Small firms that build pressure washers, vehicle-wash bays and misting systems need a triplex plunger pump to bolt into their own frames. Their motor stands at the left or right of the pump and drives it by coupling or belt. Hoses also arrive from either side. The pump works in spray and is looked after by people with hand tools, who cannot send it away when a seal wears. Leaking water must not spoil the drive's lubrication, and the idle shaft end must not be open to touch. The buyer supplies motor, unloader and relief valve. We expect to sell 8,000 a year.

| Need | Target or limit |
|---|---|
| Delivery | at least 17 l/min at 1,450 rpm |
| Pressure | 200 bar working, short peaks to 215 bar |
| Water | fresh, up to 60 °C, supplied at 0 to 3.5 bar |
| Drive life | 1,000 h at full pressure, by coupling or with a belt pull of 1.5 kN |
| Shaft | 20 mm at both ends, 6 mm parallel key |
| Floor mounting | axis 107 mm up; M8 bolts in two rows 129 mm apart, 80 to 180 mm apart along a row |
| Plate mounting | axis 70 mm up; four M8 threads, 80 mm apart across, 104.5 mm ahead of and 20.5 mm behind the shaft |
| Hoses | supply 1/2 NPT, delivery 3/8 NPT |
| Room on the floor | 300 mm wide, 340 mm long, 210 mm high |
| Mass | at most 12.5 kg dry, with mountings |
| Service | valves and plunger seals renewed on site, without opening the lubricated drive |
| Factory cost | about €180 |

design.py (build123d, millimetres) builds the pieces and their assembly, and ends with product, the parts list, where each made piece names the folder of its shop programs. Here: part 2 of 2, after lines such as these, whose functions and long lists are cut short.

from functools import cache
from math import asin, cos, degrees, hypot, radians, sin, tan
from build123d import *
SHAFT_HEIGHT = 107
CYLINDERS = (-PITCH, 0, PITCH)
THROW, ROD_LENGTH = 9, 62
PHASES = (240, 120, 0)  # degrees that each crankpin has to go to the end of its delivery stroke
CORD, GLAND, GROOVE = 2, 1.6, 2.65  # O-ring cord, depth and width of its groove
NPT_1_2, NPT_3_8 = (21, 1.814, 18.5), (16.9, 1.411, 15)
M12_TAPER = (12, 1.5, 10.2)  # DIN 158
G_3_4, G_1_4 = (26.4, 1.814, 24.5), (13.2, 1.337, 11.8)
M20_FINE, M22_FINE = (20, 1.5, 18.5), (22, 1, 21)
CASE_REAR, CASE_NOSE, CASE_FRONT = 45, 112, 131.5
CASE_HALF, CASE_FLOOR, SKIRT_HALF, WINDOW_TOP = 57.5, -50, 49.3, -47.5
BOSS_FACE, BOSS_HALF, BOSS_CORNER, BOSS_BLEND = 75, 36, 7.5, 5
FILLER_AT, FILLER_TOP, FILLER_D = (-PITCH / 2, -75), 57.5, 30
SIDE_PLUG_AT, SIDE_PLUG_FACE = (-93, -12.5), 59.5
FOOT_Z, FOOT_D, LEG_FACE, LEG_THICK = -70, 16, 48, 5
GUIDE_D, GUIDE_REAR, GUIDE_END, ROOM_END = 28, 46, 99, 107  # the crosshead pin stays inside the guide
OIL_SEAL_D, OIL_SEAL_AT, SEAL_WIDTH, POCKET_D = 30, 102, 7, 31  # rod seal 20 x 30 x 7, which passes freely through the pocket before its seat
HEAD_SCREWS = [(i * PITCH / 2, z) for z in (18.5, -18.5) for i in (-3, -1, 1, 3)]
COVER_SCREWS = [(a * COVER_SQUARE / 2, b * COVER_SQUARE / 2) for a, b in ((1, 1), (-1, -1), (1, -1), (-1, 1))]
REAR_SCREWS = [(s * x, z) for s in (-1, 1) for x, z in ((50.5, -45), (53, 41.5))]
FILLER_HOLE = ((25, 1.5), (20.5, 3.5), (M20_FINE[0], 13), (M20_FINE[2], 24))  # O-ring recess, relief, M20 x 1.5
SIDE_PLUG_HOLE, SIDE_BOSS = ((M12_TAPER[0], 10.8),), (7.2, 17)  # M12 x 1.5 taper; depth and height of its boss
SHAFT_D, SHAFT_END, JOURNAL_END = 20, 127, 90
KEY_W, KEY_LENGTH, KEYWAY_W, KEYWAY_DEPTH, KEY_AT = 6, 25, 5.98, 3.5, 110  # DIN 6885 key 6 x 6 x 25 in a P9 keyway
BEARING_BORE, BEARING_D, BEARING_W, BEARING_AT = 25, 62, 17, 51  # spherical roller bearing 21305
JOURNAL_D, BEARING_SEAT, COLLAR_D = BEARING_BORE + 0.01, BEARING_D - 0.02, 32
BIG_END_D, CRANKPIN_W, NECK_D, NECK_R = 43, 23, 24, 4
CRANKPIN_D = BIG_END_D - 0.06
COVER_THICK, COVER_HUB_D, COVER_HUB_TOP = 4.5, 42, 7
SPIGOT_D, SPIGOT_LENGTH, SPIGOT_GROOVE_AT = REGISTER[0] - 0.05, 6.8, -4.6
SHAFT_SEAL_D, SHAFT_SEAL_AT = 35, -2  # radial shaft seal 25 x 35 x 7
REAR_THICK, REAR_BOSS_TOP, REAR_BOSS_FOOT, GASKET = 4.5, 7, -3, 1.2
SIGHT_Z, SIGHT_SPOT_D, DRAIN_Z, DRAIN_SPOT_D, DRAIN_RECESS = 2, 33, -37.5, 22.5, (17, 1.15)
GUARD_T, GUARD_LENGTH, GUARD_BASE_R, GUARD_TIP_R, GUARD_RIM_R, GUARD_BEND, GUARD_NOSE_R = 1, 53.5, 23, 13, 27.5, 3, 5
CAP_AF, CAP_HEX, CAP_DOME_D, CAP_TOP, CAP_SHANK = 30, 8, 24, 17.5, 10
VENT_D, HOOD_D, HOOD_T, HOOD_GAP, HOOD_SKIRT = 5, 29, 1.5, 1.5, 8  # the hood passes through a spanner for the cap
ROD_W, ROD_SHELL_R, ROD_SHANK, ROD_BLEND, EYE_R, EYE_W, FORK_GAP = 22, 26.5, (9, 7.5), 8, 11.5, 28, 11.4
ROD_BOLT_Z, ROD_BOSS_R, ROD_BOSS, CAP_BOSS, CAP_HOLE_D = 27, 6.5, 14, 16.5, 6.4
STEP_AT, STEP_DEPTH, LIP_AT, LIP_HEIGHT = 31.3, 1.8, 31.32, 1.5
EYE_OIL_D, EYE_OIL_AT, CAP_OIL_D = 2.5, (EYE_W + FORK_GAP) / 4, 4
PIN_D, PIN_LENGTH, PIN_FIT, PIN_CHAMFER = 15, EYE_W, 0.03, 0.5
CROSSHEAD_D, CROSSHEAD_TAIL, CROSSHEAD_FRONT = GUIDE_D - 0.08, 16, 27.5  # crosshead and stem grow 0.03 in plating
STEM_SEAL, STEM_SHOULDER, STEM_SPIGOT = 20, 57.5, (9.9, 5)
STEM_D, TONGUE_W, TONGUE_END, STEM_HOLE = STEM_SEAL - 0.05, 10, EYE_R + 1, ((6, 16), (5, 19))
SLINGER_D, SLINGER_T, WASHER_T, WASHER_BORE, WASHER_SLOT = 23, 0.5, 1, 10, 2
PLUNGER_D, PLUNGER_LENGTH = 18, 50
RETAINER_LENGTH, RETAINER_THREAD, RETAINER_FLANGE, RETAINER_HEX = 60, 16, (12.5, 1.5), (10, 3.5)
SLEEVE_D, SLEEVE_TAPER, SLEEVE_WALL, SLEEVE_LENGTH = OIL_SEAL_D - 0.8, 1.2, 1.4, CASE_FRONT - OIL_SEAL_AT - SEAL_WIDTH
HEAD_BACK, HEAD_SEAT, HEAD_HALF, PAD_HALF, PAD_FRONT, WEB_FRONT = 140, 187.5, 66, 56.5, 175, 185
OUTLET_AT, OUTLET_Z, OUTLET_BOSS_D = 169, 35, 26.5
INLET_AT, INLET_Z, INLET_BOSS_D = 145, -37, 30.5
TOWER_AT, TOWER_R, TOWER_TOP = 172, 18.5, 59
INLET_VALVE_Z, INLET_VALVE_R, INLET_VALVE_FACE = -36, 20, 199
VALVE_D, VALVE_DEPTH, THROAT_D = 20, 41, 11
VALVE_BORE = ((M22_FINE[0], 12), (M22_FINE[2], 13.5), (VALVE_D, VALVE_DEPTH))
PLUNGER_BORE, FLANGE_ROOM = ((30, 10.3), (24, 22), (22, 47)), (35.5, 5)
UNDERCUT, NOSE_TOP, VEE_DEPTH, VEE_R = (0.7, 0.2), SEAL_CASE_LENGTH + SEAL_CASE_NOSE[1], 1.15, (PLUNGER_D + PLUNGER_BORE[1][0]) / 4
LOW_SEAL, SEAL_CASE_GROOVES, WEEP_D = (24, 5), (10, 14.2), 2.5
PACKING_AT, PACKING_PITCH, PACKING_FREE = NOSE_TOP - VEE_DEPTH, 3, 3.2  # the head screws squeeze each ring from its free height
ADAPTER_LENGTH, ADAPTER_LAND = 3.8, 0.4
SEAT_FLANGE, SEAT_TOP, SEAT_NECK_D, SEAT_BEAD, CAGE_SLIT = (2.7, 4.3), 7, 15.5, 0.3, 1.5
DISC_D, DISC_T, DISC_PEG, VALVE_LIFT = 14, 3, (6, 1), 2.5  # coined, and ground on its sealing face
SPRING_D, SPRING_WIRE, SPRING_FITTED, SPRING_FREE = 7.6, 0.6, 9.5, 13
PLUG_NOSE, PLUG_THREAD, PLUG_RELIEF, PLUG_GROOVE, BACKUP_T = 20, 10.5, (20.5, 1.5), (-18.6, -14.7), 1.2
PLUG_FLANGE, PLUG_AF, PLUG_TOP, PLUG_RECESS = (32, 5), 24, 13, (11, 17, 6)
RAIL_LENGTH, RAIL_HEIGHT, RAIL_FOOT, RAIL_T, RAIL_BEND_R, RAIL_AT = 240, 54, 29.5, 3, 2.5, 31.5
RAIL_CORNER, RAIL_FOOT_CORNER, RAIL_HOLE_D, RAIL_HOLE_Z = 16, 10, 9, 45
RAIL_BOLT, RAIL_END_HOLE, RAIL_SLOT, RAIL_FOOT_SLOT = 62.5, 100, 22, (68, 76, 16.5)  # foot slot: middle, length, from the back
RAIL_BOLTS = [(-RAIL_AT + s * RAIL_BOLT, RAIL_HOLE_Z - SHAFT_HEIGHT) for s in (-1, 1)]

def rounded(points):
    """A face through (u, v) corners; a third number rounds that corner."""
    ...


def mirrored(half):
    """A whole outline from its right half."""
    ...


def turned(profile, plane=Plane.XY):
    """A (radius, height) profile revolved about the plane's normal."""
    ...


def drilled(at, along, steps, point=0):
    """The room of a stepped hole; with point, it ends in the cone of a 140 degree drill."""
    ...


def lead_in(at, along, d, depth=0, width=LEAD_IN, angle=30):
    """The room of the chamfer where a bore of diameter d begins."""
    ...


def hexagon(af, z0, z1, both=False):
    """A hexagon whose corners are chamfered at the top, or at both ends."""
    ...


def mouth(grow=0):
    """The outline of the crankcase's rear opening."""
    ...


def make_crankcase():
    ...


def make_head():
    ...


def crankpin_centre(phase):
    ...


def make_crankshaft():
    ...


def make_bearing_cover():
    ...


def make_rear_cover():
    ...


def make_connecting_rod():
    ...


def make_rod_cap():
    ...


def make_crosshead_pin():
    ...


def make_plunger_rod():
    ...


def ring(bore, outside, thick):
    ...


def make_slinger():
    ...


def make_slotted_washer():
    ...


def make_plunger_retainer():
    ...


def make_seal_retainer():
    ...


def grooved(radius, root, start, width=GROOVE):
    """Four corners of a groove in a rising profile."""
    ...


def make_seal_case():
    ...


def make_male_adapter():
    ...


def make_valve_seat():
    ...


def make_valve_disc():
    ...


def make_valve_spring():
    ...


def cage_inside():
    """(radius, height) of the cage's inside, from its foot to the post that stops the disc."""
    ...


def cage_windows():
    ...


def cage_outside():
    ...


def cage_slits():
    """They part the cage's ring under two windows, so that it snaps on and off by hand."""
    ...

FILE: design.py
def make_spring_cage():
    with BuildPart() as cage:
        add(cage_outside())
        add([turned([(0, SEAT_FLANGE[1]), *cage_inside()]), cage_windows(), cage_slits()], mode=Mode.SUBTRACT)
    return cage.part


def make_valve_plug():
    nose, thread, (flange_d, flange_t), (recess_d, mouth_d, depth) = VALVE_D / 2 - 0.05, M22_FINE[0] / 2, PLUG_FLANGE, PLUG_RECESS
    with BuildPart() as plug:
        add(turned([(0, -PLUG_NOSE), (nose - 0.4, -PLUG_NOSE), (nose, 0.7 - PLUG_NOSE), *grooved(nose, VALVE_D / 2 - GLAND, PLUG_GROOVE[0], PLUG_GROOVE[1] - PLUG_GROOVE[0]),
                    (nose, -PLUG_THREAD), (thread, thread - nose - PLUG_THREAD), *grooved(thread, PLUG_RELIEF[0] / 2, -PLUG_RELIEF[1], PLUG_RELIEF[1])[:3], (flange_d / 2, 0), (flange_d / 2, flange_t - 0.6), (flange_d / 2 - 0.6, flange_t), (0, flange_t)]))
        add(hexagon(PLUG_AF, flange_t, PLUG_TOP))
        add(turned([(0, PLUG_TOP), (mouth_d / 2, PLUG_TOP), (recess_d / 2, PLUG_TOP - (mouth_d - recess_d) / 2), (recess_d / 2, PLUG_TOP - depth), (0, PLUG_TOP - depth - recess_d / 2 * tan(radians(20)))]), mode=Mode.SUBTRACT)
    return plug.part


def filler_cap_core():
    """The hollow of the cap with its vent, and the pocket under the hexagon."""
    with BuildPart() as core:
        with BuildSketch():
            RegularPolygon(CAP_AF / 2 - 1.3, 6, major_radius=False)
            Circle(CAP_DOME_D / 2, mode=Mode.SUBTRACT)
        extrude(amount=CAP_HEX - 3, taper=1.5)
        add(turned([(0, -CAP_SHANK), (8, -CAP_SHANK), (7.75, CAP_TOP - 3, 3), (VENT_D / 2 + 0.05, CAP_TOP - 3), (VENT_D / 2, CAP_TOP), (0, CAP_TOP)]))
    return core.part


def filler_cap_outside():
    thread, dome = M20_FINE[0] / 2, CAP_DOME_D / 2
    with BuildPart() as cap:
        with BuildSketch():
            RegularPolygon(CAP_AF / 2, 6, major_radius=False)
        extrude(amount=CAP_HEX, taper=1)
        add(turned([(0, 0), (19, 0), (19, CAP_HEX - 2.4), (CAP_AF / 2 - 0.4, CAP_HEX), (0, CAP_HEX)]), mode=Mode.INTERSECT)
        add(turned([(0, -CAP_SHANK), (thread - 1, -CAP_SHANK), (thread - 0.1, 1 - CAP_SHANK), (thread, 0), (thread, CAP_HEX - 1), (dome + 0.2, CAP_HEX - 1), (dome, CAP_TOP, 8), (0, CAP_TOP)]))
    return cap.part


def make_filler_cap():
    with BuildPart() as cap:
        add(filler_cap_outside())
        add(filler_cap_core(), mode=Mode.SUBTRACT)
    return cap.part


def make_vent_hood():
    """Height 0 is the top of the filler cap. The slot lets the stem snap into the vent, and leads the air out under the hood."""
    r, stem, top = HOOD_D / 2, VENT_D / 2 - 0.08, HOOD_GAP + HOOD_T
    with BuildPart() as hood:
        add(turned([(0, top), (r - 0.2, top, 8), (r, -HOOD_SKIRT), (r - HOOD_T, -HOOD_SKIRT), (r - HOOD_T - 0.2, HOOD_GAP, 8 - HOOD_T), (3.9, HOOD_GAP), (3.8, 0),
                    (stem, 0), (stem, -3), (stem + 0.33, -3.2), (stem + 0.33, -3.6), (stem - 0.3, -5), (0, -5)]))
        with BuildSketch(Plane.XY.offset(-5)):
            Rectangle(9, 1)
        extrude(amount=5 + HOOD_GAP, taper=1, mode=Mode.SUBTRACT)
    return hood.part


def guard_form(inside):
    """(radius, height) of the guard's outer or inner skin, from the flange to the tip."""
    t = GUARD_T * inside
    return [(55, GUARD_T - t), (GUARD_BASE_R - t, GUARD_T - t, GUARD_BEND + t), (GUARD_TIP_R - t * 0.8, GUARD_LENGTH - t, GUARD_NOSE_R - t), (0, GUARD_LENGTH - t)]


def guard_outline():
    ear = hypot(*COVER_SCREWS[0])
    tip = ear + 4.5
    with BuildSketch() as outline:
        with BuildLine():
            for s in (-1, 1):
                ThreePointArc((-tip, s * 6), (0, s * GUARD_RIM_R), (tip, s * 6))
                Line((s * tip, -6), (s * tip, 6))
        make_face()
        with Locations((-ear - 10, 0), (ear + 10, 0)):
            SlotCenterToCenter(20, 8.8, mode=Mode.SUBTRACT)
    return outline.sketch


def make_shaft_guard():
    with BuildPart() as guard:
        add(turned([*guard_form(0), *guard_form(1)[::-1]]))
        with BuildSketch():
            add(guard_outline())
        extrude(amount=GUARD_LENGTH, mode=Mode.INTERSECT)
    return guard.part


def make_rail():
    """The upright stands on x = 0, the foot points to +x, the length lies along y."""
    half = RAIL_LENGTH / 2
    with BuildPart() as rail:
        with BuildSketch(Plane.XZ):
            add(rounded([(0, RAIL_HEIGHT), (0, 0, RAIL_BEND_R + RAIL_T), (RAIL_FOOT, 0), (RAIL_FOOT, RAIL_T), (RAIL_T, RAIL_T, RAIL_BEND_R), (RAIL_T, RAIL_HEIGHT)]))
        extrude(amount=half, both=True)
        fillet(rail.edges().filter_by(Axis.X).group_by(Axis.Z)[-1], RAIL_CORNER)
        fillet(rail.edges().filter_by(Axis.Z).group_by(Axis.X)[-1], RAIL_FOOT_CORNER)
        with BuildSketch(Plane.YZ):
            with Locations(*[(y, RAIL_HOLE_Z) for y in (-RAIL_END_HOLE, -RAIL_BOLT, 0, RAIL_BOLT, RAIL_END_HOLE)]):
                Circle(RAIL_HOLE_D / 2)
            with Locations(*[(s * RAIL_BOLT / 2, RAIL_HOLE_Z) for s in (-1, 1)]):
                SlotOverall(RAIL_SLOT, RAIL_HOLE_D)
        extrude(amount=RAIL_T, mode=Mode.SUBTRACT)
        with BuildSketch():
            with Locations(*[(RAIL_FOOT_SLOT[2], s * RAIL_FOOT_SLOT[0]) for s in (-1, 1)]):
                SlotOverall(RAIL_FOOT_SLOT[1], RAIL_HOLE_D, rotation=90)
        extrude(amount=RAIL_T, mode=Mode.SUBTRACT)
    return rail.part


# Bought parts, drawn by their outer sizes, with taper threads straight
def shank(d, length):
    return turned([(0, 0), (0, -length), (d / 2 - 0.6, -length), (d / 2, 0.6 - length), (d / 2, 0)])


def make_socket_screw(d, length, head_d, key):
    with BuildPart() as screw:
        add([shank(d, length), turned([(0, 0), (head_d / 2, 0), (head_d / 2, d, d / 10), (0, d)])])
        add([hexagon(key, d * 0.45, d + 1), lead_in((0, 0, d), (0, 0, -1), 0.9 * key, 0, 0.18 * key, 45)], mode=Mode.SUBTRACT)
    return screw.part


def make_hex_bolt(d, length, af, height):
    with BuildPart() as bolt:
        add([shank(d, length), hexagon(af, 0, height, both=True)])
    return bolt.part


def make_sems_screw(d, length, af):
    """Hexagon head with a cross recess; its captive spring washer and plain washer take 0.4 d of the length."""
    plain, spring, top = 0.175 * d, 0.4 * d, 1.1 * d
    with BuildPart() as screw:
        add([shank(d, length - spring), turned([(0, 0), (d, 0), (d, plain, 0.3), (0.88 * d, plain), (0.88 * d, spring, 0.4), (0, spring)]), hexagon(af, spring, top, both=True)])
        for plane in (Plane.XZ, Plane.YZ):
            with BuildSketch(plane):
                add(rounded(mirrored([(0.42 * d, top), (0.1 * d, 0.65 * d)])))
            extrude(amount=0.08 * d, both=True, mode=Mode.SUBTRACT)
    return screw.part


def make_nut():
    with BuildPart() as nut:
        add(hexagon(13, 0, 6.8, both=True))
        Cylinder(4, 20, mode=Mode.SUBTRACT)
    return nut.part


def make_pipe_plug(d, length, key):
    with BuildPart() as plug:
        add(turned([(0, 0), (0, -length), (d / 2 - 0.8, -length), (d / 2, 0.8 - length), (d / 2, -0.6), (d / 2 - 0.6, 0)]))
        add(hexagon(key, -0.6 * length, 1), mode=Mode.SUBTRACT)
    return plug.part


def make_sight_glass():
    with BuildPart() as glass:
        add([shank(G_3_4[0], 9), hexagon(30, 0, 4), turned([(0, 4), (11, 4), (11, 6.8, 2), (0, 6.8)])])
        add(drilled((0, 0, -9), (0, 0, 1), [(18, 13.5)]), mode=Mode.SUBTRACT)
    return glass.part


def make_o_ring(bore, cord=CORD):
    return Torus((bore + cord) / 2, cord / 2)


def make_rear_o_ring():
    """It lies in the rear cover's groove."""
    path = mouth(1.15).outer_wire()
    with BuildPart() as cord:
        with BuildSketch(Plane(path @ 0, z_dir=path % 0)):
            Circle(CORD / 2)
        sweep(path=path)
    return cord.part

def make_shaft_seal(shaft_d, d, wiper=False):
    """Its open side, toward the oil, is at z = 0; a wiper lip presses on the rod at its back."""
    lip, back = shaft_d / 2, SEAL_WIDTH
    return turned([(d / 2, 0), (d / 2, back), (lip + (-0.2 if wiper else 0.3), back), (lip + 0.6, 3.5), (lip - 0.3, 1.5), (lip + 0.5, 0.5), (lip + 2, 0.5), (lip + 2, back - 1.5), (d / 2 - 1.5, back - 1.5), (d / 2 - 1.5, 0)])


def make_low_pressure_seal():
    inner, outer, top = PLUNGER_D / 2, LOW_SEAL[0] / 2, LOW_SEAL[1]
    return turned([(inner, 0), (outer, 0), (outer + 0.25, top), (outer - 0.8, top), (outer - 1.1, 2.5), (inner + 1.1, 2.5), (inner + 0.8, top - 0.3), (inner - 0.25, top - 0.3)])


def make_v_packing():
    inner, outer = PLUNGER_D / 2, PLUNGER_BORE[1][0] / 2
    heel, lip = outer - VEE_R, outer - VEE_R + PACKING_FREE
    return turned([(VEE_R, 0), (outer, heel), (outer + 0.3, lip), (outer, lip), (VEE_R, PACKING_FREE), (inner, lip), (inner - 0.3, lip), (inner, heel)])

def make_plunger():
    r, top = PLUNGER_D / 2, PLUNGER_LENGTH
    return turned([(5, 0), (r - 0.4, 0), (r, 0.4), (r, top - 1.5), (r - 0.8, top), (4.7, top), (4.7, top - 1.15), (3.1, top - 1.15), (3.1, 4.5), (5, 4.5)])


def make_key():
    with BuildPart() as key:
        with BuildSketch():
            SlotOverall(KEY_LENGTH, KEY_W)
        extrude(amount=KEY_W / 2, both=True)
    return key.part


def make_bearing_ring(bore, outside):
    with BuildPart() as race:
        add(ring(bore, outside, BEARING_W))
        chamfer(race.edges().filter_by(GeomType.CIRCLE), 0.6)
    return race.part


def make_backup_ring():
    with BuildPart() as backup:
        add(ring(VALVE_D - 2 * GLAND, VALVE_D, BACKUP_T))
        Box(0.3, VALVE_D, 4, align=(Align.CENTER, Align.MAX, Align.CENTER), mode=Mode.SUBTRACT)
    return backup.part


if __name__ == "__main__":
    def at(x, ahead, z, z_dir=(0, -1, 0), turn=0):
        """A place with its own z along z_dir; by default forward, along the plungers."""
        x_dir = (0, z_dir[0], 0) if z_dir[0] else (1, 0, 0)
        return Plane((x, -ahead, SHAFT_HEIGHT + z), x_dir=x_dir, z_dir=z_dir).location * Rot(0, 0, turn)

    def up(z):
        return Pos(0, 0, z)

    UP, BACK, LEFT, RIGHT = (0, 0, 1), (0, 1, 0), (-1, 0, 0), (1, 0, 0)
    shaft = Pos(0, 0, SHAFT_HEIGHT)
    sides = [at(s * BOSS_FACE, 0, 0, (s, 0, 0)) for s in (-1, 1)]
    rear = at(0, -CASE_REAR, 0, BACK, 180)
    crankpins = [crankpin_centre(phase) for phase in PHASES]
    pins_ahead = [-y + (ROD_LENGTH ** 2 - z ** 2) ** 0.5 for y, z in crankpins]
    rods = [at(x, -y, z) * Rot(degrees(asin(z / ROD_LENGTH)), 0, 0) for x, (y, z) in zip(CYLINDERS, crankpins)]
    caps = [rod * Rot(180, 0, 0) for rod in rods]
    cap_seats = [cap * Pos(0, s * ROD_BOLT_Z, CAP_BOSS) for cap in caps for s in (-1, 1)]
    stems = [at(x, u, 0) for x, u in zip(CYLINDERS, pins_ahead)]
    plungers = [stem * up(STEM_SHOULDER + SLINGER_T + WASHER_T) for stem in stems]
    seal_cases = [at(x, CASE_FRONT, 0) for x in CYLINDERS]
    valves = [at(x, INLET_VALVE_FACE - VALVE_DEPTH, INLET_VALVE_Z) for x in CYLINDERS] + [at(x, TOWER_AT, TOWER_TOP - VALVE_DEPTH, UP) for x in CYLINDERS]
    plugs = [valve * up(VALVE_DEPTH) * Rot(0, 0, 30 * (i < 3)) for i, valve in enumerate(valves)]
    cover_seats = [side * Pos(u, v, COVER_THICK + GUARD_T * (side is sides[0] and u * v < 0)) for side in sides for u, v in COVER_SCREWS]
    filler = at(FILLER_AT[0], -FILLER_AT[1], FILLER_TOP, UP)
    rail_face = LEG_FACE + RAIL_T

    bearing_cover, connecting_rod, rod_cap, crosshead_pin, plunger_rod = make_bearing_cover(), make_connecting_rod(), make_rod_cap(), make_crosshead_pin(), make_plunger_rod()
    slinger, slotted_washer, plunger, plunger_retainer, seal_retainer = make_slinger(), make_slotted_washer(), make_plunger(), make_plunger_retainer(), make_seal_retainer()
    seal_case, male_adapter, v_packing, low_pressure_seal, rail = make_seal_case(), make_male_adapter(), make_v_packing(), make_low_pressure_seal(), make_rail()
    valve_seat, valve_disc, valve_spring, spring_cage, valve_plug = make_valve_seat(), make_valve_disc(), make_valve_spring(), make_spring_cage(), make_valve_plug()
    head_screw, rod_screw, rail_bolt, nut = make_socket_screw(8, 70, 13, 6), make_socket_screw(6, 30, 10, 5), make_hex_bolt(8, 120, 13, 5.3), make_nut()
    cover_screw, rear_screw = make_sems_screw(8, 20, 13), make_sems_screw(6, 16, 10)
    shaft_seal, oil_seal = make_shaft_seal(BEARING_BORE, SHAFT_SEAL_D), make_shaft_seal(STEM_SEAL, OIL_SEAL_D, wiper=True)
    inner_ring, outer_ring = make_bearing_ring(BEARING_BORE, 37), make_bearing_ring(37.4, BEARING_D)

    assembly = Compound(children=[
        shaft * make_crankcase(),  # Crankcase-1
        shaft * make_head(),  # Head-1
        shaft * make_crankshaft(),  # Crankshaft-1
        at(KEY_AT, SHAFT_D / 2 - KEYWAY_DEPTH + KEY_W / 2, 0) * make_key(),  # Key-1
        *[side * up(BEARING_AT - BOSS_FACE) * inner_ring for side in sides],  # Bearing inner ring
        *[side * up(BEARING_AT - BOSS_FACE) * outer_ring for side in sides],  # Bearing outer ring
        *[side * bearing_cover for side in sides],  # Bearing cover
        *[side * up(SPIGOT_GROOVE_AT + GROOVE / 2) * make_o_ring(59) for side in sides],  # Cover ring
        *[side * up(SHAFT_SEAL_AT) * shaft_seal for side in sides],  # Shaft seal
        sides[0] * up(COVER_THICK) * Rot(0, 0, -45) * make_shaft_guard(),  # Shaft guard-1
        *[seat * cover_screw for seat in cover_seats],  # Cover screw
        rear * make_rear_cover(),  # Rear cover-1
        rear * up(0.75) * make_rear_o_ring(),  # Rear cover ring-1
        *[rear * Pos(x, z, REAR_THICK) * rear_screw for x, z in REAR_SCREWS],  # Rear screw
        rear * Pos(0, SIGHT_Z, REAR_BOSS_TOP - 0.15) * ring(26.5, 32, GASKET + 0.3),  # Sight glass gasket-1
        rear * Pos(0, SIGHT_Z, REAR_BOSS_TOP + GASKET) * make_sight_glass(),  # Sight glass-1
        rear * Pos(0, DRAIN_Z, REAR_BOSS_TOP - DRAIN_RECESS[1] / 2) * make_o_ring(13, 1.5),  # Drain ring-1
        rear * Pos(0, DRAIN_Z, REAR_BOSS_TOP) * make_hex_bolt(G_1_4[0], 10, 19, 6),  # Drain plug-1
        filler * up(-FILLER_HOLE[0][1] / 2) * make_o_ring(20),  # Filler ring-1
        filler * make_filler_cap(),  # Filler cap-1
        filler * up(CAP_TOP) * make_vent_hood(),  # Vent hood-1
        at(-SIDE_PLUG_FACE, -SIDE_PLUG_AT[0], SIDE_PLUG_AT[1], LEFT, 30) * make_pipe_plug(M12_TAPER[0], 10, 6),  # Side plug-1
        *[rod * connecting_rod for rod in rods],  # Connecting rod
        *[cap * rod_cap for cap in caps],  # Rod cap
        *[seat * ring(6.4, 12, 0.5) for seat in cap_seats],  # Rod lock washer
        *[seat * up(0.5) * rod_screw for seat in cap_seats],  # Rod screw
        *[stem * Rot(0, 90, 0) * crosshead_pin for stem in stems],  # Crosshead pin
        *[stem * plunger_rod for stem in stems],  # Plunger rod
        *[at(x, OIL_SEAL_AT, 0) * oil_seal for x in CYLINDERS],  # Oil seal
        *[stem * up(STEM_SHOULDER) * slinger for stem in stems],  # Slinger
        *[place * up(-WASHER_T) * slotted_washer for place in plungers],  # Slotted washer
        *[place * plunger for place in plungers],  # Plunger
        *[place * up(PLUNGER_LENGTH - 0.6) * make_o_ring(6, 1.5) for place in plungers],  # Retainer ring
        *[place * up(PLUNGER_LENGTH) * plunger_retainer for place in plungers],  # Plunger retainer
        *[place * up(-SLEEVE_LENGTH) * seal_retainer for place in seal_cases],  # Seal retainer
        *[place * seal_case for place in seal_cases],  # Seal case
        *[place * low_pressure_seal for place in seal_cases],  # Low pressure seal
        *[place * up(SEAL_CASE_GROOVES[0] + GROOVE / 2) * make_o_ring(26.5) for place in seal_cases],  # Seal case ring
        *[place * up(PACKING_AT + i * PACKING_PITCH) * v_packing for i in (0, 1) for place in seal_cases],  # V packing
        *[place * up(PACKING_AT + 2 * PACKING_PITCH + ADAPTER_LAND / 2) * male_adapter for place in seal_cases],  # Male adapter
        *[valve * up(SEAT_FLANGE[0] / 2) * make_o_ring(16.5) for valve in valves],  # Seat ring
        *[valve * valve_seat for valve in valves],  # Valve seat
        *[valve * up(SEAT_TOP) * valve_disc for valve in valves],  # Valve disc
        *[valve * up(SEAT_TOP + DISC_T) * valve_spring for valve in valves],  # Valve spring
        *[valve * Rot(0, 0, 45) * spring_cage for valve in valves],  # Spring cage
        *[plug * up(PLUG_GROOVE[0] + GROOVE / 2) * make_o_ring(16.5) for plug in plugs],  # Plug ring
        *[plug * up(PLUG_GROOVE[1] - BACKUP_T) * make_backup_ring() for plug in plugs],  # Backup ring
        *[plug * valve_plug for plug in plugs],  # Valve plug
        *[at(x, HEAD_SEAT, z, turn=30) * head_screw for x, z in HEAD_SCREWS],  # Head screw
        at(HEAD_HALF + 2, INLET_AT, INLET_Z, RIGHT) * make_pipe_plug(NPT_1_2[0], 13.5, 9.5),  # Inlet plug-1
        at(HEAD_HALF + 2, OUTLET_AT, OUTLET_Z, RIGHT) * make_pipe_plug(NPT_3_8[0], 10.3, 7.9),  # Outlet plug-1
        *[Pos(s * LEG_FACE, -RAIL_AT, 0) * Rot(0, 0, 90 - 90 * s) * rail for s in (-1, 1)],  # Rail
        *[at(-rail_face, -y, z, LEFT, 30) * rail_bolt for y, z in RAIL_BOLTS],  # Rail bolt
        *[at(rail_face, -y, z, RIGHT) * ring(8.4, 16, 0.5) for y, z in RAIL_BOLTS],  # Rail lock washer
        *[at(rail_face + 0.5, -y, z, RIGHT) * nut for y, z in RAIL_BOLTS],  # Rail nut
    ])

    def made(folder, material, finish=None, **more):
        return {"folder": folder, "material": material, "finish": finish or material, **more}

    def thread(d, pitch, start, end):
        return [{"male": True, "d": d, "pitch": pitch, "from": [0, 0, start], "to": [0, 0, end]}]

    def female(d, pitch, start, way, depth):
        return {"male": False, "d": d, "pitch": pitch, "from": list(start), "to": [a + b * depth for a, b in zip(start, way)]}

    def seal(name):
        return {"bought": name, "material": "rubber NBR", "finish": "black rubber"}

    def o_ring(size):
        return seal(f"ORING {size}")

    def steel(name, threads):
        return {"bought": name, "material": "steel C45", "finish": "chrome", "threads": threads}

    def each(name, numbers):
        return [f"{name}-{n}" for n in numbers]

    def put(copies, way, travel, **more):
        return {"put": copies if isinstance(copies, list) else [copies], "from": list(way), "travel": travel, **more}

    def point(place, z=0):
        return list((place * up(z)).position)

    def fits(d, size, *places):
        return [{"at": place, "d": d, "size": size} for place in places]

    def big_end(y, z, *more):
        """A half is measured from its joint face and its register."""
        flanks = [{"at": [0, s * y, z], "place": 0.015} for s in (-1, 1)]
        return {"datums": [[ROD_W / 3, ROD_SHELL_R - 2, 0], [0, y, z]], "features": [*fits(BIG_END_D, "H7", [0, 0, BIG_END_D / 2]), *flanks, *more]}

    def group(name, first, *steps):
        return {"group": name, "steps": [{"put": [first]}, *steps]}

    FRONT, DOWN, THREE, SIX = (0, -1, 0), (0, 0, -1), (1, 2, 3), range(1, 7)
    valve_ways = [FRONT] * 3 + [UP] * 3
    bearing = {"bought": "spherical roller bearing 21305 C3, 25 x 62 x 17", "material": "bearing steel 100Cr6", "finish": "steel"}
    bearing_places = [[s * (BEARING_AT + BEARING_W / 2), 0, 0] for s in (-1, 1)]
    beyond_crank = {name: [0, u - ROD_LENGTH - THROW - 7, 0] for n, u in zip(THREE, pins_ahead) for name in (f"Connecting rod-{n}", f"Plunger rod-{n}", f"Crosshead pin-{n}")}

    def lifts(angle):
        """Which valves stand open at a crank angle: the inlet of a plunger that withdraws, else its outlet."""
        sucks = [(phase - angle) % 360 > 180 for phase in PHASES]
        return {f"valve {n}": VALVE_LIFT * is_open for n, is_open in zip(SIX, sucks + [not s for s in sucks])}

    product = {
        "name": "Triplex plunger pump",
        "yearly": 8000,
        "pieces": {
            "Crankcase": made("crankcase", "aluminium A380", "#8b8e93 paint",
                              threads=[female(*M20_FINE[:2], (*FILLER_AT, FILLER_TOP - FILLER_HOLE[1][1]), DOWN, FILLER_HOLE[2][1] - FILLER_HOLE[1][1]),
                                       female(*M12_TAPER[:2], (-CASE_HALF, *SIDE_PLUG_AT), RIGHT, SIDE_BOSS[0])]),
            "Bearing cover": made("bearing_cover", "aluminium A380", "#8b8e93 paint"),
            "Rear cover": made("rear_cover", "aluminium A380", "#8b8e93 paint"),
            "Head": made("head", "brass CW617N", "nickel", threads=[female(*M22_FINE[:2], (x, -u, z), way, VALVE_BORE[0][1]) for x in CYLINDERS
                                                                     for u, z, way in ((TOWER_AT, TOWER_TOP, DOWN), (INLET_VALVE_FACE, INLET_VALVE_Z, BACK))]),
            "Crankshaft": made("crankshaft", "alloy steel 42CrMo4", "steel"),
            "Connecting rod": made("connecting_rod", "aluminium A380", "aluminium"),
            "Rod cap": made("rod_cap", "aluminium A380", "aluminium"),
            "Crosshead pin": made("crosshead_pin", "alloy steel 42CrMo4", "steel"),
            "Plunger rod": made("plunger_rod", "brass C360", "nickel", threads=[female(6, 1, (0, 0, STEM_SHOULDER + STEM_SPIGOT[1]), DOWN, STEM_HOLE[0][1])]),
            "Slinger": made("slinger", "stainless steel 304"),
            "Slotted washer": made("slotted_washer", "stainless steel 304"),
            "Plunger retainer": made("plunger_retainer", "stainless steel 316", threads=thread(6, 1, RETAINER_THREAD - RETAINER_LENGTH, -RETAINER_LENGTH)),
            "Seal retainer": made("seal_retainer", "acetal (POM)", "dark grey plastic"),
            "Seal case": made("seal_case", "brass C360", "nickel"),
            "Male adapter": made("male_adapter", "brass C360", "brass"),
            "Valve seat": made("valve_seat", "stainless steel 304"),
            "Valve disc": made("valve_disc", "stainless steel 304"),
            "Valve spring": made("valve_spring", "stainless steel 304"),
            "Spring cage": made("spring_cage", "acetal (POM)", "white plastic"),
            "Valve plug": made("valve_plug", "brass C360", "nickel", threads=thread(*M22_FINE[:2], -PLUG_RELIEF[1], -PLUG_THREAD)),
            "Filler cap": made("filler_cap", "PA6-GF30", "#55575b plastic", threads=thread(*M20_FINE[:2], -3, -CAP_SHANK)),
            "Vent hood": made("vent_hood", "acetal (POM)", "dark grey plastic"),
            "Shaft guard": made("shaft_guard", "steel DC01", "chrome"),
            "Rail": made("rail", "mild steel S235", "zinc steel"),
            "Plunger": {"bought": "alumina ceramic plunger tube 18 x 50, ground and polished", "material": "ceramic", "finish": "white plastic", "grams": 42},
            "Bearing inner ring": {**bearing, "grams": 90},
            "Bearing outer ring": {**bearing, "grams": 190},
            "Key": {"bought": "parallel key DIN 6885 A 6 x 6 x 25", "material": "steel C45", "finish": "steel"},
            "Shaft seal": seal("radial shaft seal DIN 3760 25 x 35 x 7"),
            "Oil seal": seal("reciprocating rod seal with wiper lip, type TC4, 20 x 30 x 7"),
            "Low pressure seal": seal("spring-loaded lip seal 18 x 24 x 5"),
            "V packing": seal("fabric-reinforced V-packing 18 x 24"),
            "Sight glass gasket": seal("flat gasket for G3/4, 26.5 x 32 x 1.5"),
            "Rear cover ring": seal("O-ring 116 x 2"),
            "Retainer ring": seal("O-ring 6 x 1.5, 90 Shore A"),
            # Seat rings are of 85 Shore A and the others of 70
            "Cover ring": o_ring("59x2"), "Drain ring": o_ring("13x1.5"), "Filler ring": o_ring("20x2"),
            "Seal case ring": o_ring("26.5x2"), "Seat ring": o_ring("16.5x2"), "Plug ring": o_ring("16.5x2"),
            "Backup ring": {"bought": "split backup ring 16.8 x 20 x 1.2", "material": "acetal (POM)", "finish": "white plastic", "flexible": True},
            "Sight glass": {"bought": "oil sight glass G3/4", "material": "PC", "finish": "clear", "threads": thread(*G_3_4[:2], 0, -9)},
            "Drain plug": steel("hexagon screw plug G1/4", thread(*G_1_4[:2], 0, -10)),
            "Side plug": steel("hexagon socket taper plug DIN 906 M12 x 1.5", thread(*M12_TAPER[:2], 0, -10)),
            "Inlet plug": {**steel("hexagon socket pipe plug 1/2 NPT", thread(*NPT_1_2[:2], 0, -13.5)), "material": "brass C360"},
            "Outlet plug": {**steel("hexagon socket pipe plug 3/8 NPT", thread(*NPT_3_8[:2], 0, -10.3)), "material": "brass C360"},
            "Cover screw": steel("hexagon screw M8 x 20 with cross recess, captive spring washer and plain washer", thread(8, 1.25, 0, -16.8)),
            "Rear screw": steel("hexagon screw M6 x 16 with cross recess, captive spring washer and plain washer", thread(6, 1, 0, -13.6)),
            "Head screw": {"bought": "ISO4762 M8x70", "finish": "chrome"},
            "Rod screw": {"bought": "ISO4762 M6x30"},
            "Rod lock washer": {"bought": "DIN137 M6"},
            "Rail bolt": {"bought": "ISO4017 M8x120", "finish": "zinc steel"},
            "Rail lock washer": {"bought": "DIN137 M8", "finish": "zinc steel"},
            "Rail nut": {"bought": "ISO4032 M8", "finish": "zinc steel"},
        },
        "bodies": {
            "frame": ["Crankcase-1"],
            "crank": ["Crankshaft-1", "Key-1", *each("Bearing inner ring", (1, 2))],
            **{f"rod {n}": [f"Connecting rod-{n}", f"Rod cap-{n}", *each("Rod screw", (2 * n - 1, 2 * n)), *each("Rod lock washer", (2 * n - 1, 2 * n))] for n in THREE},
            **{f"plunger {n}": [f"{name}-{n}" for name in ("Plunger rod", "Crosshead pin", "Slinger", "Slotted washer", "Plunger", "Retainer ring", "Plunger retainer")] for n in THREE},
            **{f"disc {n}": [f"Valve disc-{n}"] for n in SIX},
        },
        # Torques in N m: rear screws 5, plunger retainers 6, rod screws 8, rail bolts 12, cover and head screws 13, valve plugs 80.
        # Rod screws, plunger retainers and valve plugs also get thread lock, and the pipe plugs a sealant; neither is listed as a join
        "joins": [
            ["Key-1", "Crankshaft-1", "press"],
            ["Vent hood-1", "Filler cap-1", "snap"],
            *[[f"{a}-{n}", b, "press"] for n in (1, 2) for a, b in (("Bearing inner ring", "Crankshaft-1"), ("Bearing outer ring", "Crankcase-1"), ("Shaft seal", f"Bearing cover-{n}"))],
            *[[f"{a}-{n}", b, "press"] for n in THREE for a, b in (("Crosshead pin", f"Plunger rod-{n}"), ("Oil seal", "Crankcase-1"), ("Low pressure seal", f"Seal case-{n}"))],
            *[[f"Spring cage-{n}", f"Valve seat-{n}", "snap"] for n in SIX],
        ],

        "joints": [
            {"name": "crank", "type": "hinge", "on": "frame", "moves": "crank", "at": point(shaft), "axis": RIGHT},
            *[{"name": f"big end {n}", "type": "hinge", "on": "crank", "moves": f"rod {n}", "at": point(rod), "axis": RIGHT} for n, rod in zip(THREE, rods)],
            *[{"name": f"stroke {n}", "type": "slide", "on": "frame", "moves": f"plunger {n}", "at": point(stem), "axis": FRONT, "range": [ROD_LENGTH - THROW - u, ROD_LENGTH + THROW - u]}
              for n, stem, u in zip(THREE, stems, pins_ahead)],
            *[{"name": f"valve {n}", "type": "slide", "on": "frame", "moves": f"disc {n}", "at": point(valve, SEAT_TOP), "axis": way, "range": [0, VALVE_LIFT], "holds_by": "load"}
              for n, valve, way in zip(SIX, valves, valve_ways)],
        ],
        "loops": [{"between": [f"rod {n}", f"plunger {n}"], "at": point(stem), "axis": RIGHT} for n, stem in zip(THREE, stems)],
        "stops": [{"joint": f"valve {n}", "at": lift, "between": [f"Valve disc-{n}", f"{stop}-{n}"]} for n in SIX for lift, stop in ((0, "Valve seat"), (VALVE_LIFT, "Spring cage"))],
        "springs": [{"copy": f"Valve spring-{n}", "from": [f"disc {n}", point(valve, SEAT_TOP + DISC_T)], "to": ["frame", point(valve, SEAT_TOP + DISC_T + SPRING_FITTED)]} for n, valve in zip(SIX, valves)],
        # Last, 0.5 l of oil is filled in, to the middle of the sight glass, and the user bolts the rails down; neither is a step here
        "order": [
            {"put": ["Crankcase-1"]},
            *[group(f"crosshead {n}", f"Connecting rod-{n}", put(f"Plunger rod-{n}", FRONT, 32), put(f"Crosshead pin-{n}", RIGHT, 32)) for n in THREE],
            *[put(f"@crosshead {n}", BACK, 180) for n in THREE],
            {"put": ["Crankshaft-1"], "path": [[0, 9, 0], [32, 0, 0], [0, -5, -5.5], [35, 0, 0], [0, -6.5, 5.5], [143, 0, 0]], "aside": beyond_crank},  # it is steered past the rods
            *[put([f"Bearing inner ring-{n}", f"Bearing outer ring-{n}"], way, 80) for n, way in ((1, LEFT), (2, RIGHT))],
            *[{"put": [f"Rod cap-{n}"], "path": [list(cap.z_axis.direction * 10), [0, 50, 0]]} for n, cap in zip(THREE, caps)],

            *[put(copies, cap.z_axis.direction, travel) for n, cap in zip(THREE, caps)
              for copies, travel in ((each("Rod lock washer", (2 * n - 1, 2 * n)), 10), (each("Rod screw", (2 * n - 1, 2 * n)), 35))],
            *[step for n, way, back in ((1, LEFT, RIGHT), (2, RIGHT, LEFT)) for step in (
                group(f"cover {n}", f"Bearing cover-{n}", put(f"Shaft seal-{n}", back, 15), put(f"Cover ring-{n}", back, 10)), put(f"@cover {n}", way, 65))],
            put("Shaft guard-1", LEFT, 55), put(each("Cover screw", range(1, 5)), LEFT, 25), put(each("Cover screw", range(5, 9)), RIGHT, 25),
            group("rear", "Rear cover-1", put("Rear cover ring-1", FRONT, 10), put(["Sight glass gasket-1", "Drain ring-1"], BACK, 10), put(["Sight glass-1", "Drain plug-1"], BACK, 15)),
            put("@rear", BACK, 15), put(each("Rear screw", range(1, 5)), BACK, 20),
            *[put(each(name, THREE), FRONT, 70) for name in ("Oil seal", "Slinger", "Slotted washer", "Plunger", "Retainer ring", "Plunger retainer", "Seal retainer")],
            *[group(f"seal case {n}", f"Seal case-{n}", put(f"Low pressure seal-{n}", BACK, 10), put(f"Seal case ring-{n}", FRONT, 12)) for n in THREE],
            *[group(f"valve {n}", f"Valve seat-{n}", *[put(f"{name}-{n}", way, 20) for name in ("Valve disc", "Valve spring", "Spring cage")]) for n, way in zip(SIX, valve_ways)],
            *[group(f"plug {n}", f"Valve plug-{n}", *[put(f"{name}-{n}", [-v for v in way], 10) for name in ("Backup ring", "Plug ring")]) for n, way in zip(SIX, valve_ways)],
            group("head", "Head-1", put(each("Male adapter", THREE), BACK, 35), put(each("V packing", (4, 5, 6)), BACK, 30), put(each("V packing", THREE), BACK, 30),
                  *[put(f"@seal case {n}", BACK, 25) for n in THREE], *[put(f"{name}{n}", way, 45) for name in ("Seat ring-", "@valve ", "@plug ") for n, way in zip(SIX, valve_ways)],
                  put(["Inlet plug-1", "Outlet plug-1"], RIGHT, 15)),
            put("@head", FRONT, 65), put(each("Head screw", range(1, 9)), FRONT, 85),
            put("Side plug-1", LEFT, 12), put("Filler ring-1", UP, 10), put("Filler cap-1", UP, 15), put("Vent hood-1", UP, 15), put("Key-1", FRONT, 10),
            put("Rail-1", LEFT, 20), put("Rail-2", RIGHT, 20), put(each("Rail bolt", (1, 2)), LEFT, 125), put(each("Rail lock washer", (1, 2)), RIGHT, 25), put(each("Rail nut", (1, 2)), RIGHT, 25),
        ],
        "show": [{"move": {"crank": angle, **lifts(angle - 30)}, "seconds": 0.35, "steady": True} for angle in range(60, 1081, 60)],
        "tolerances": {
            "Crankcase": {"features": [*fits(BEARING_SEAT, "JS7", *bearing_places), *fits(GUIDE_D, "H8", *[[x, -ROD_LENGTH, 0] for x in CYLINDERS])]},
            "Crankshaft": {"features": [*fits(JOURNAL_D, "js5", *bearing_places), *fits(CRANKPIN_D, "js6", *[[x, *pin] for x, pin in zip(CYLINDERS, crankpins)])]},
            "Connecting rod": big_end(STEP_AT, STEP_DEPTH / 2, *fits(PIN_D + PIN_FIT, "JS7", *[[s * EYE_OIL_AT, 0, ROD_LENGTH] for s in (-1, 1)])),
            "Rod cap": big_end(LIP_AT, -LIP_HEIGHT / 2),
            "Plunger rod": {"features": [*fits(PIN_D - PIN_FIT, "JS6", [0, 0, 0]), *fits(CROSSHEAD_D, "h7", [0, 0, CROSSHEAD_FRONT - 5])]},
            "Crosshead pin": {"features": fits(PIN_D, "js5", [0, 0, 0])},
            "together": [["Connecting rod", "Rod cap"]],
        },
        "spec": {
            "size": [260, 301, 185], "grams": 10100, "rpm": 1645, "use": "wet",
            "mates": [["Head-1", "1/2 NPT"], ["Head-1", "3/8 NPT"], ["Crankcase-1", "M8"]],
            "loads": [{"in": "Head-1", "bar": 241}, {"joint": "crank", "newton_metres": 64}, *[{"joint": f"stroke {n}", "newtons": 6150} for n in THREE]],
            # In use a cylinder's two valves open in turn, never together, and the inlet sees 4 bar at most
            "flows": [{"of": "water", "bar": 241, "in": [3 - HEAD_HALF, -INLET_AT, SHAFT_HEIGHT + INLET_Z], "out": [3 - HEAD_HALF, -OUTLET_AT, SHAFT_HEIGHT + OUTLET_Z],
                       "open": {f"valve {n}": VALVE_LIFT for n in SIX}, "shut": {f"valve {n}": 0 for n in SIX}, "bore": 4}],
        },
    }
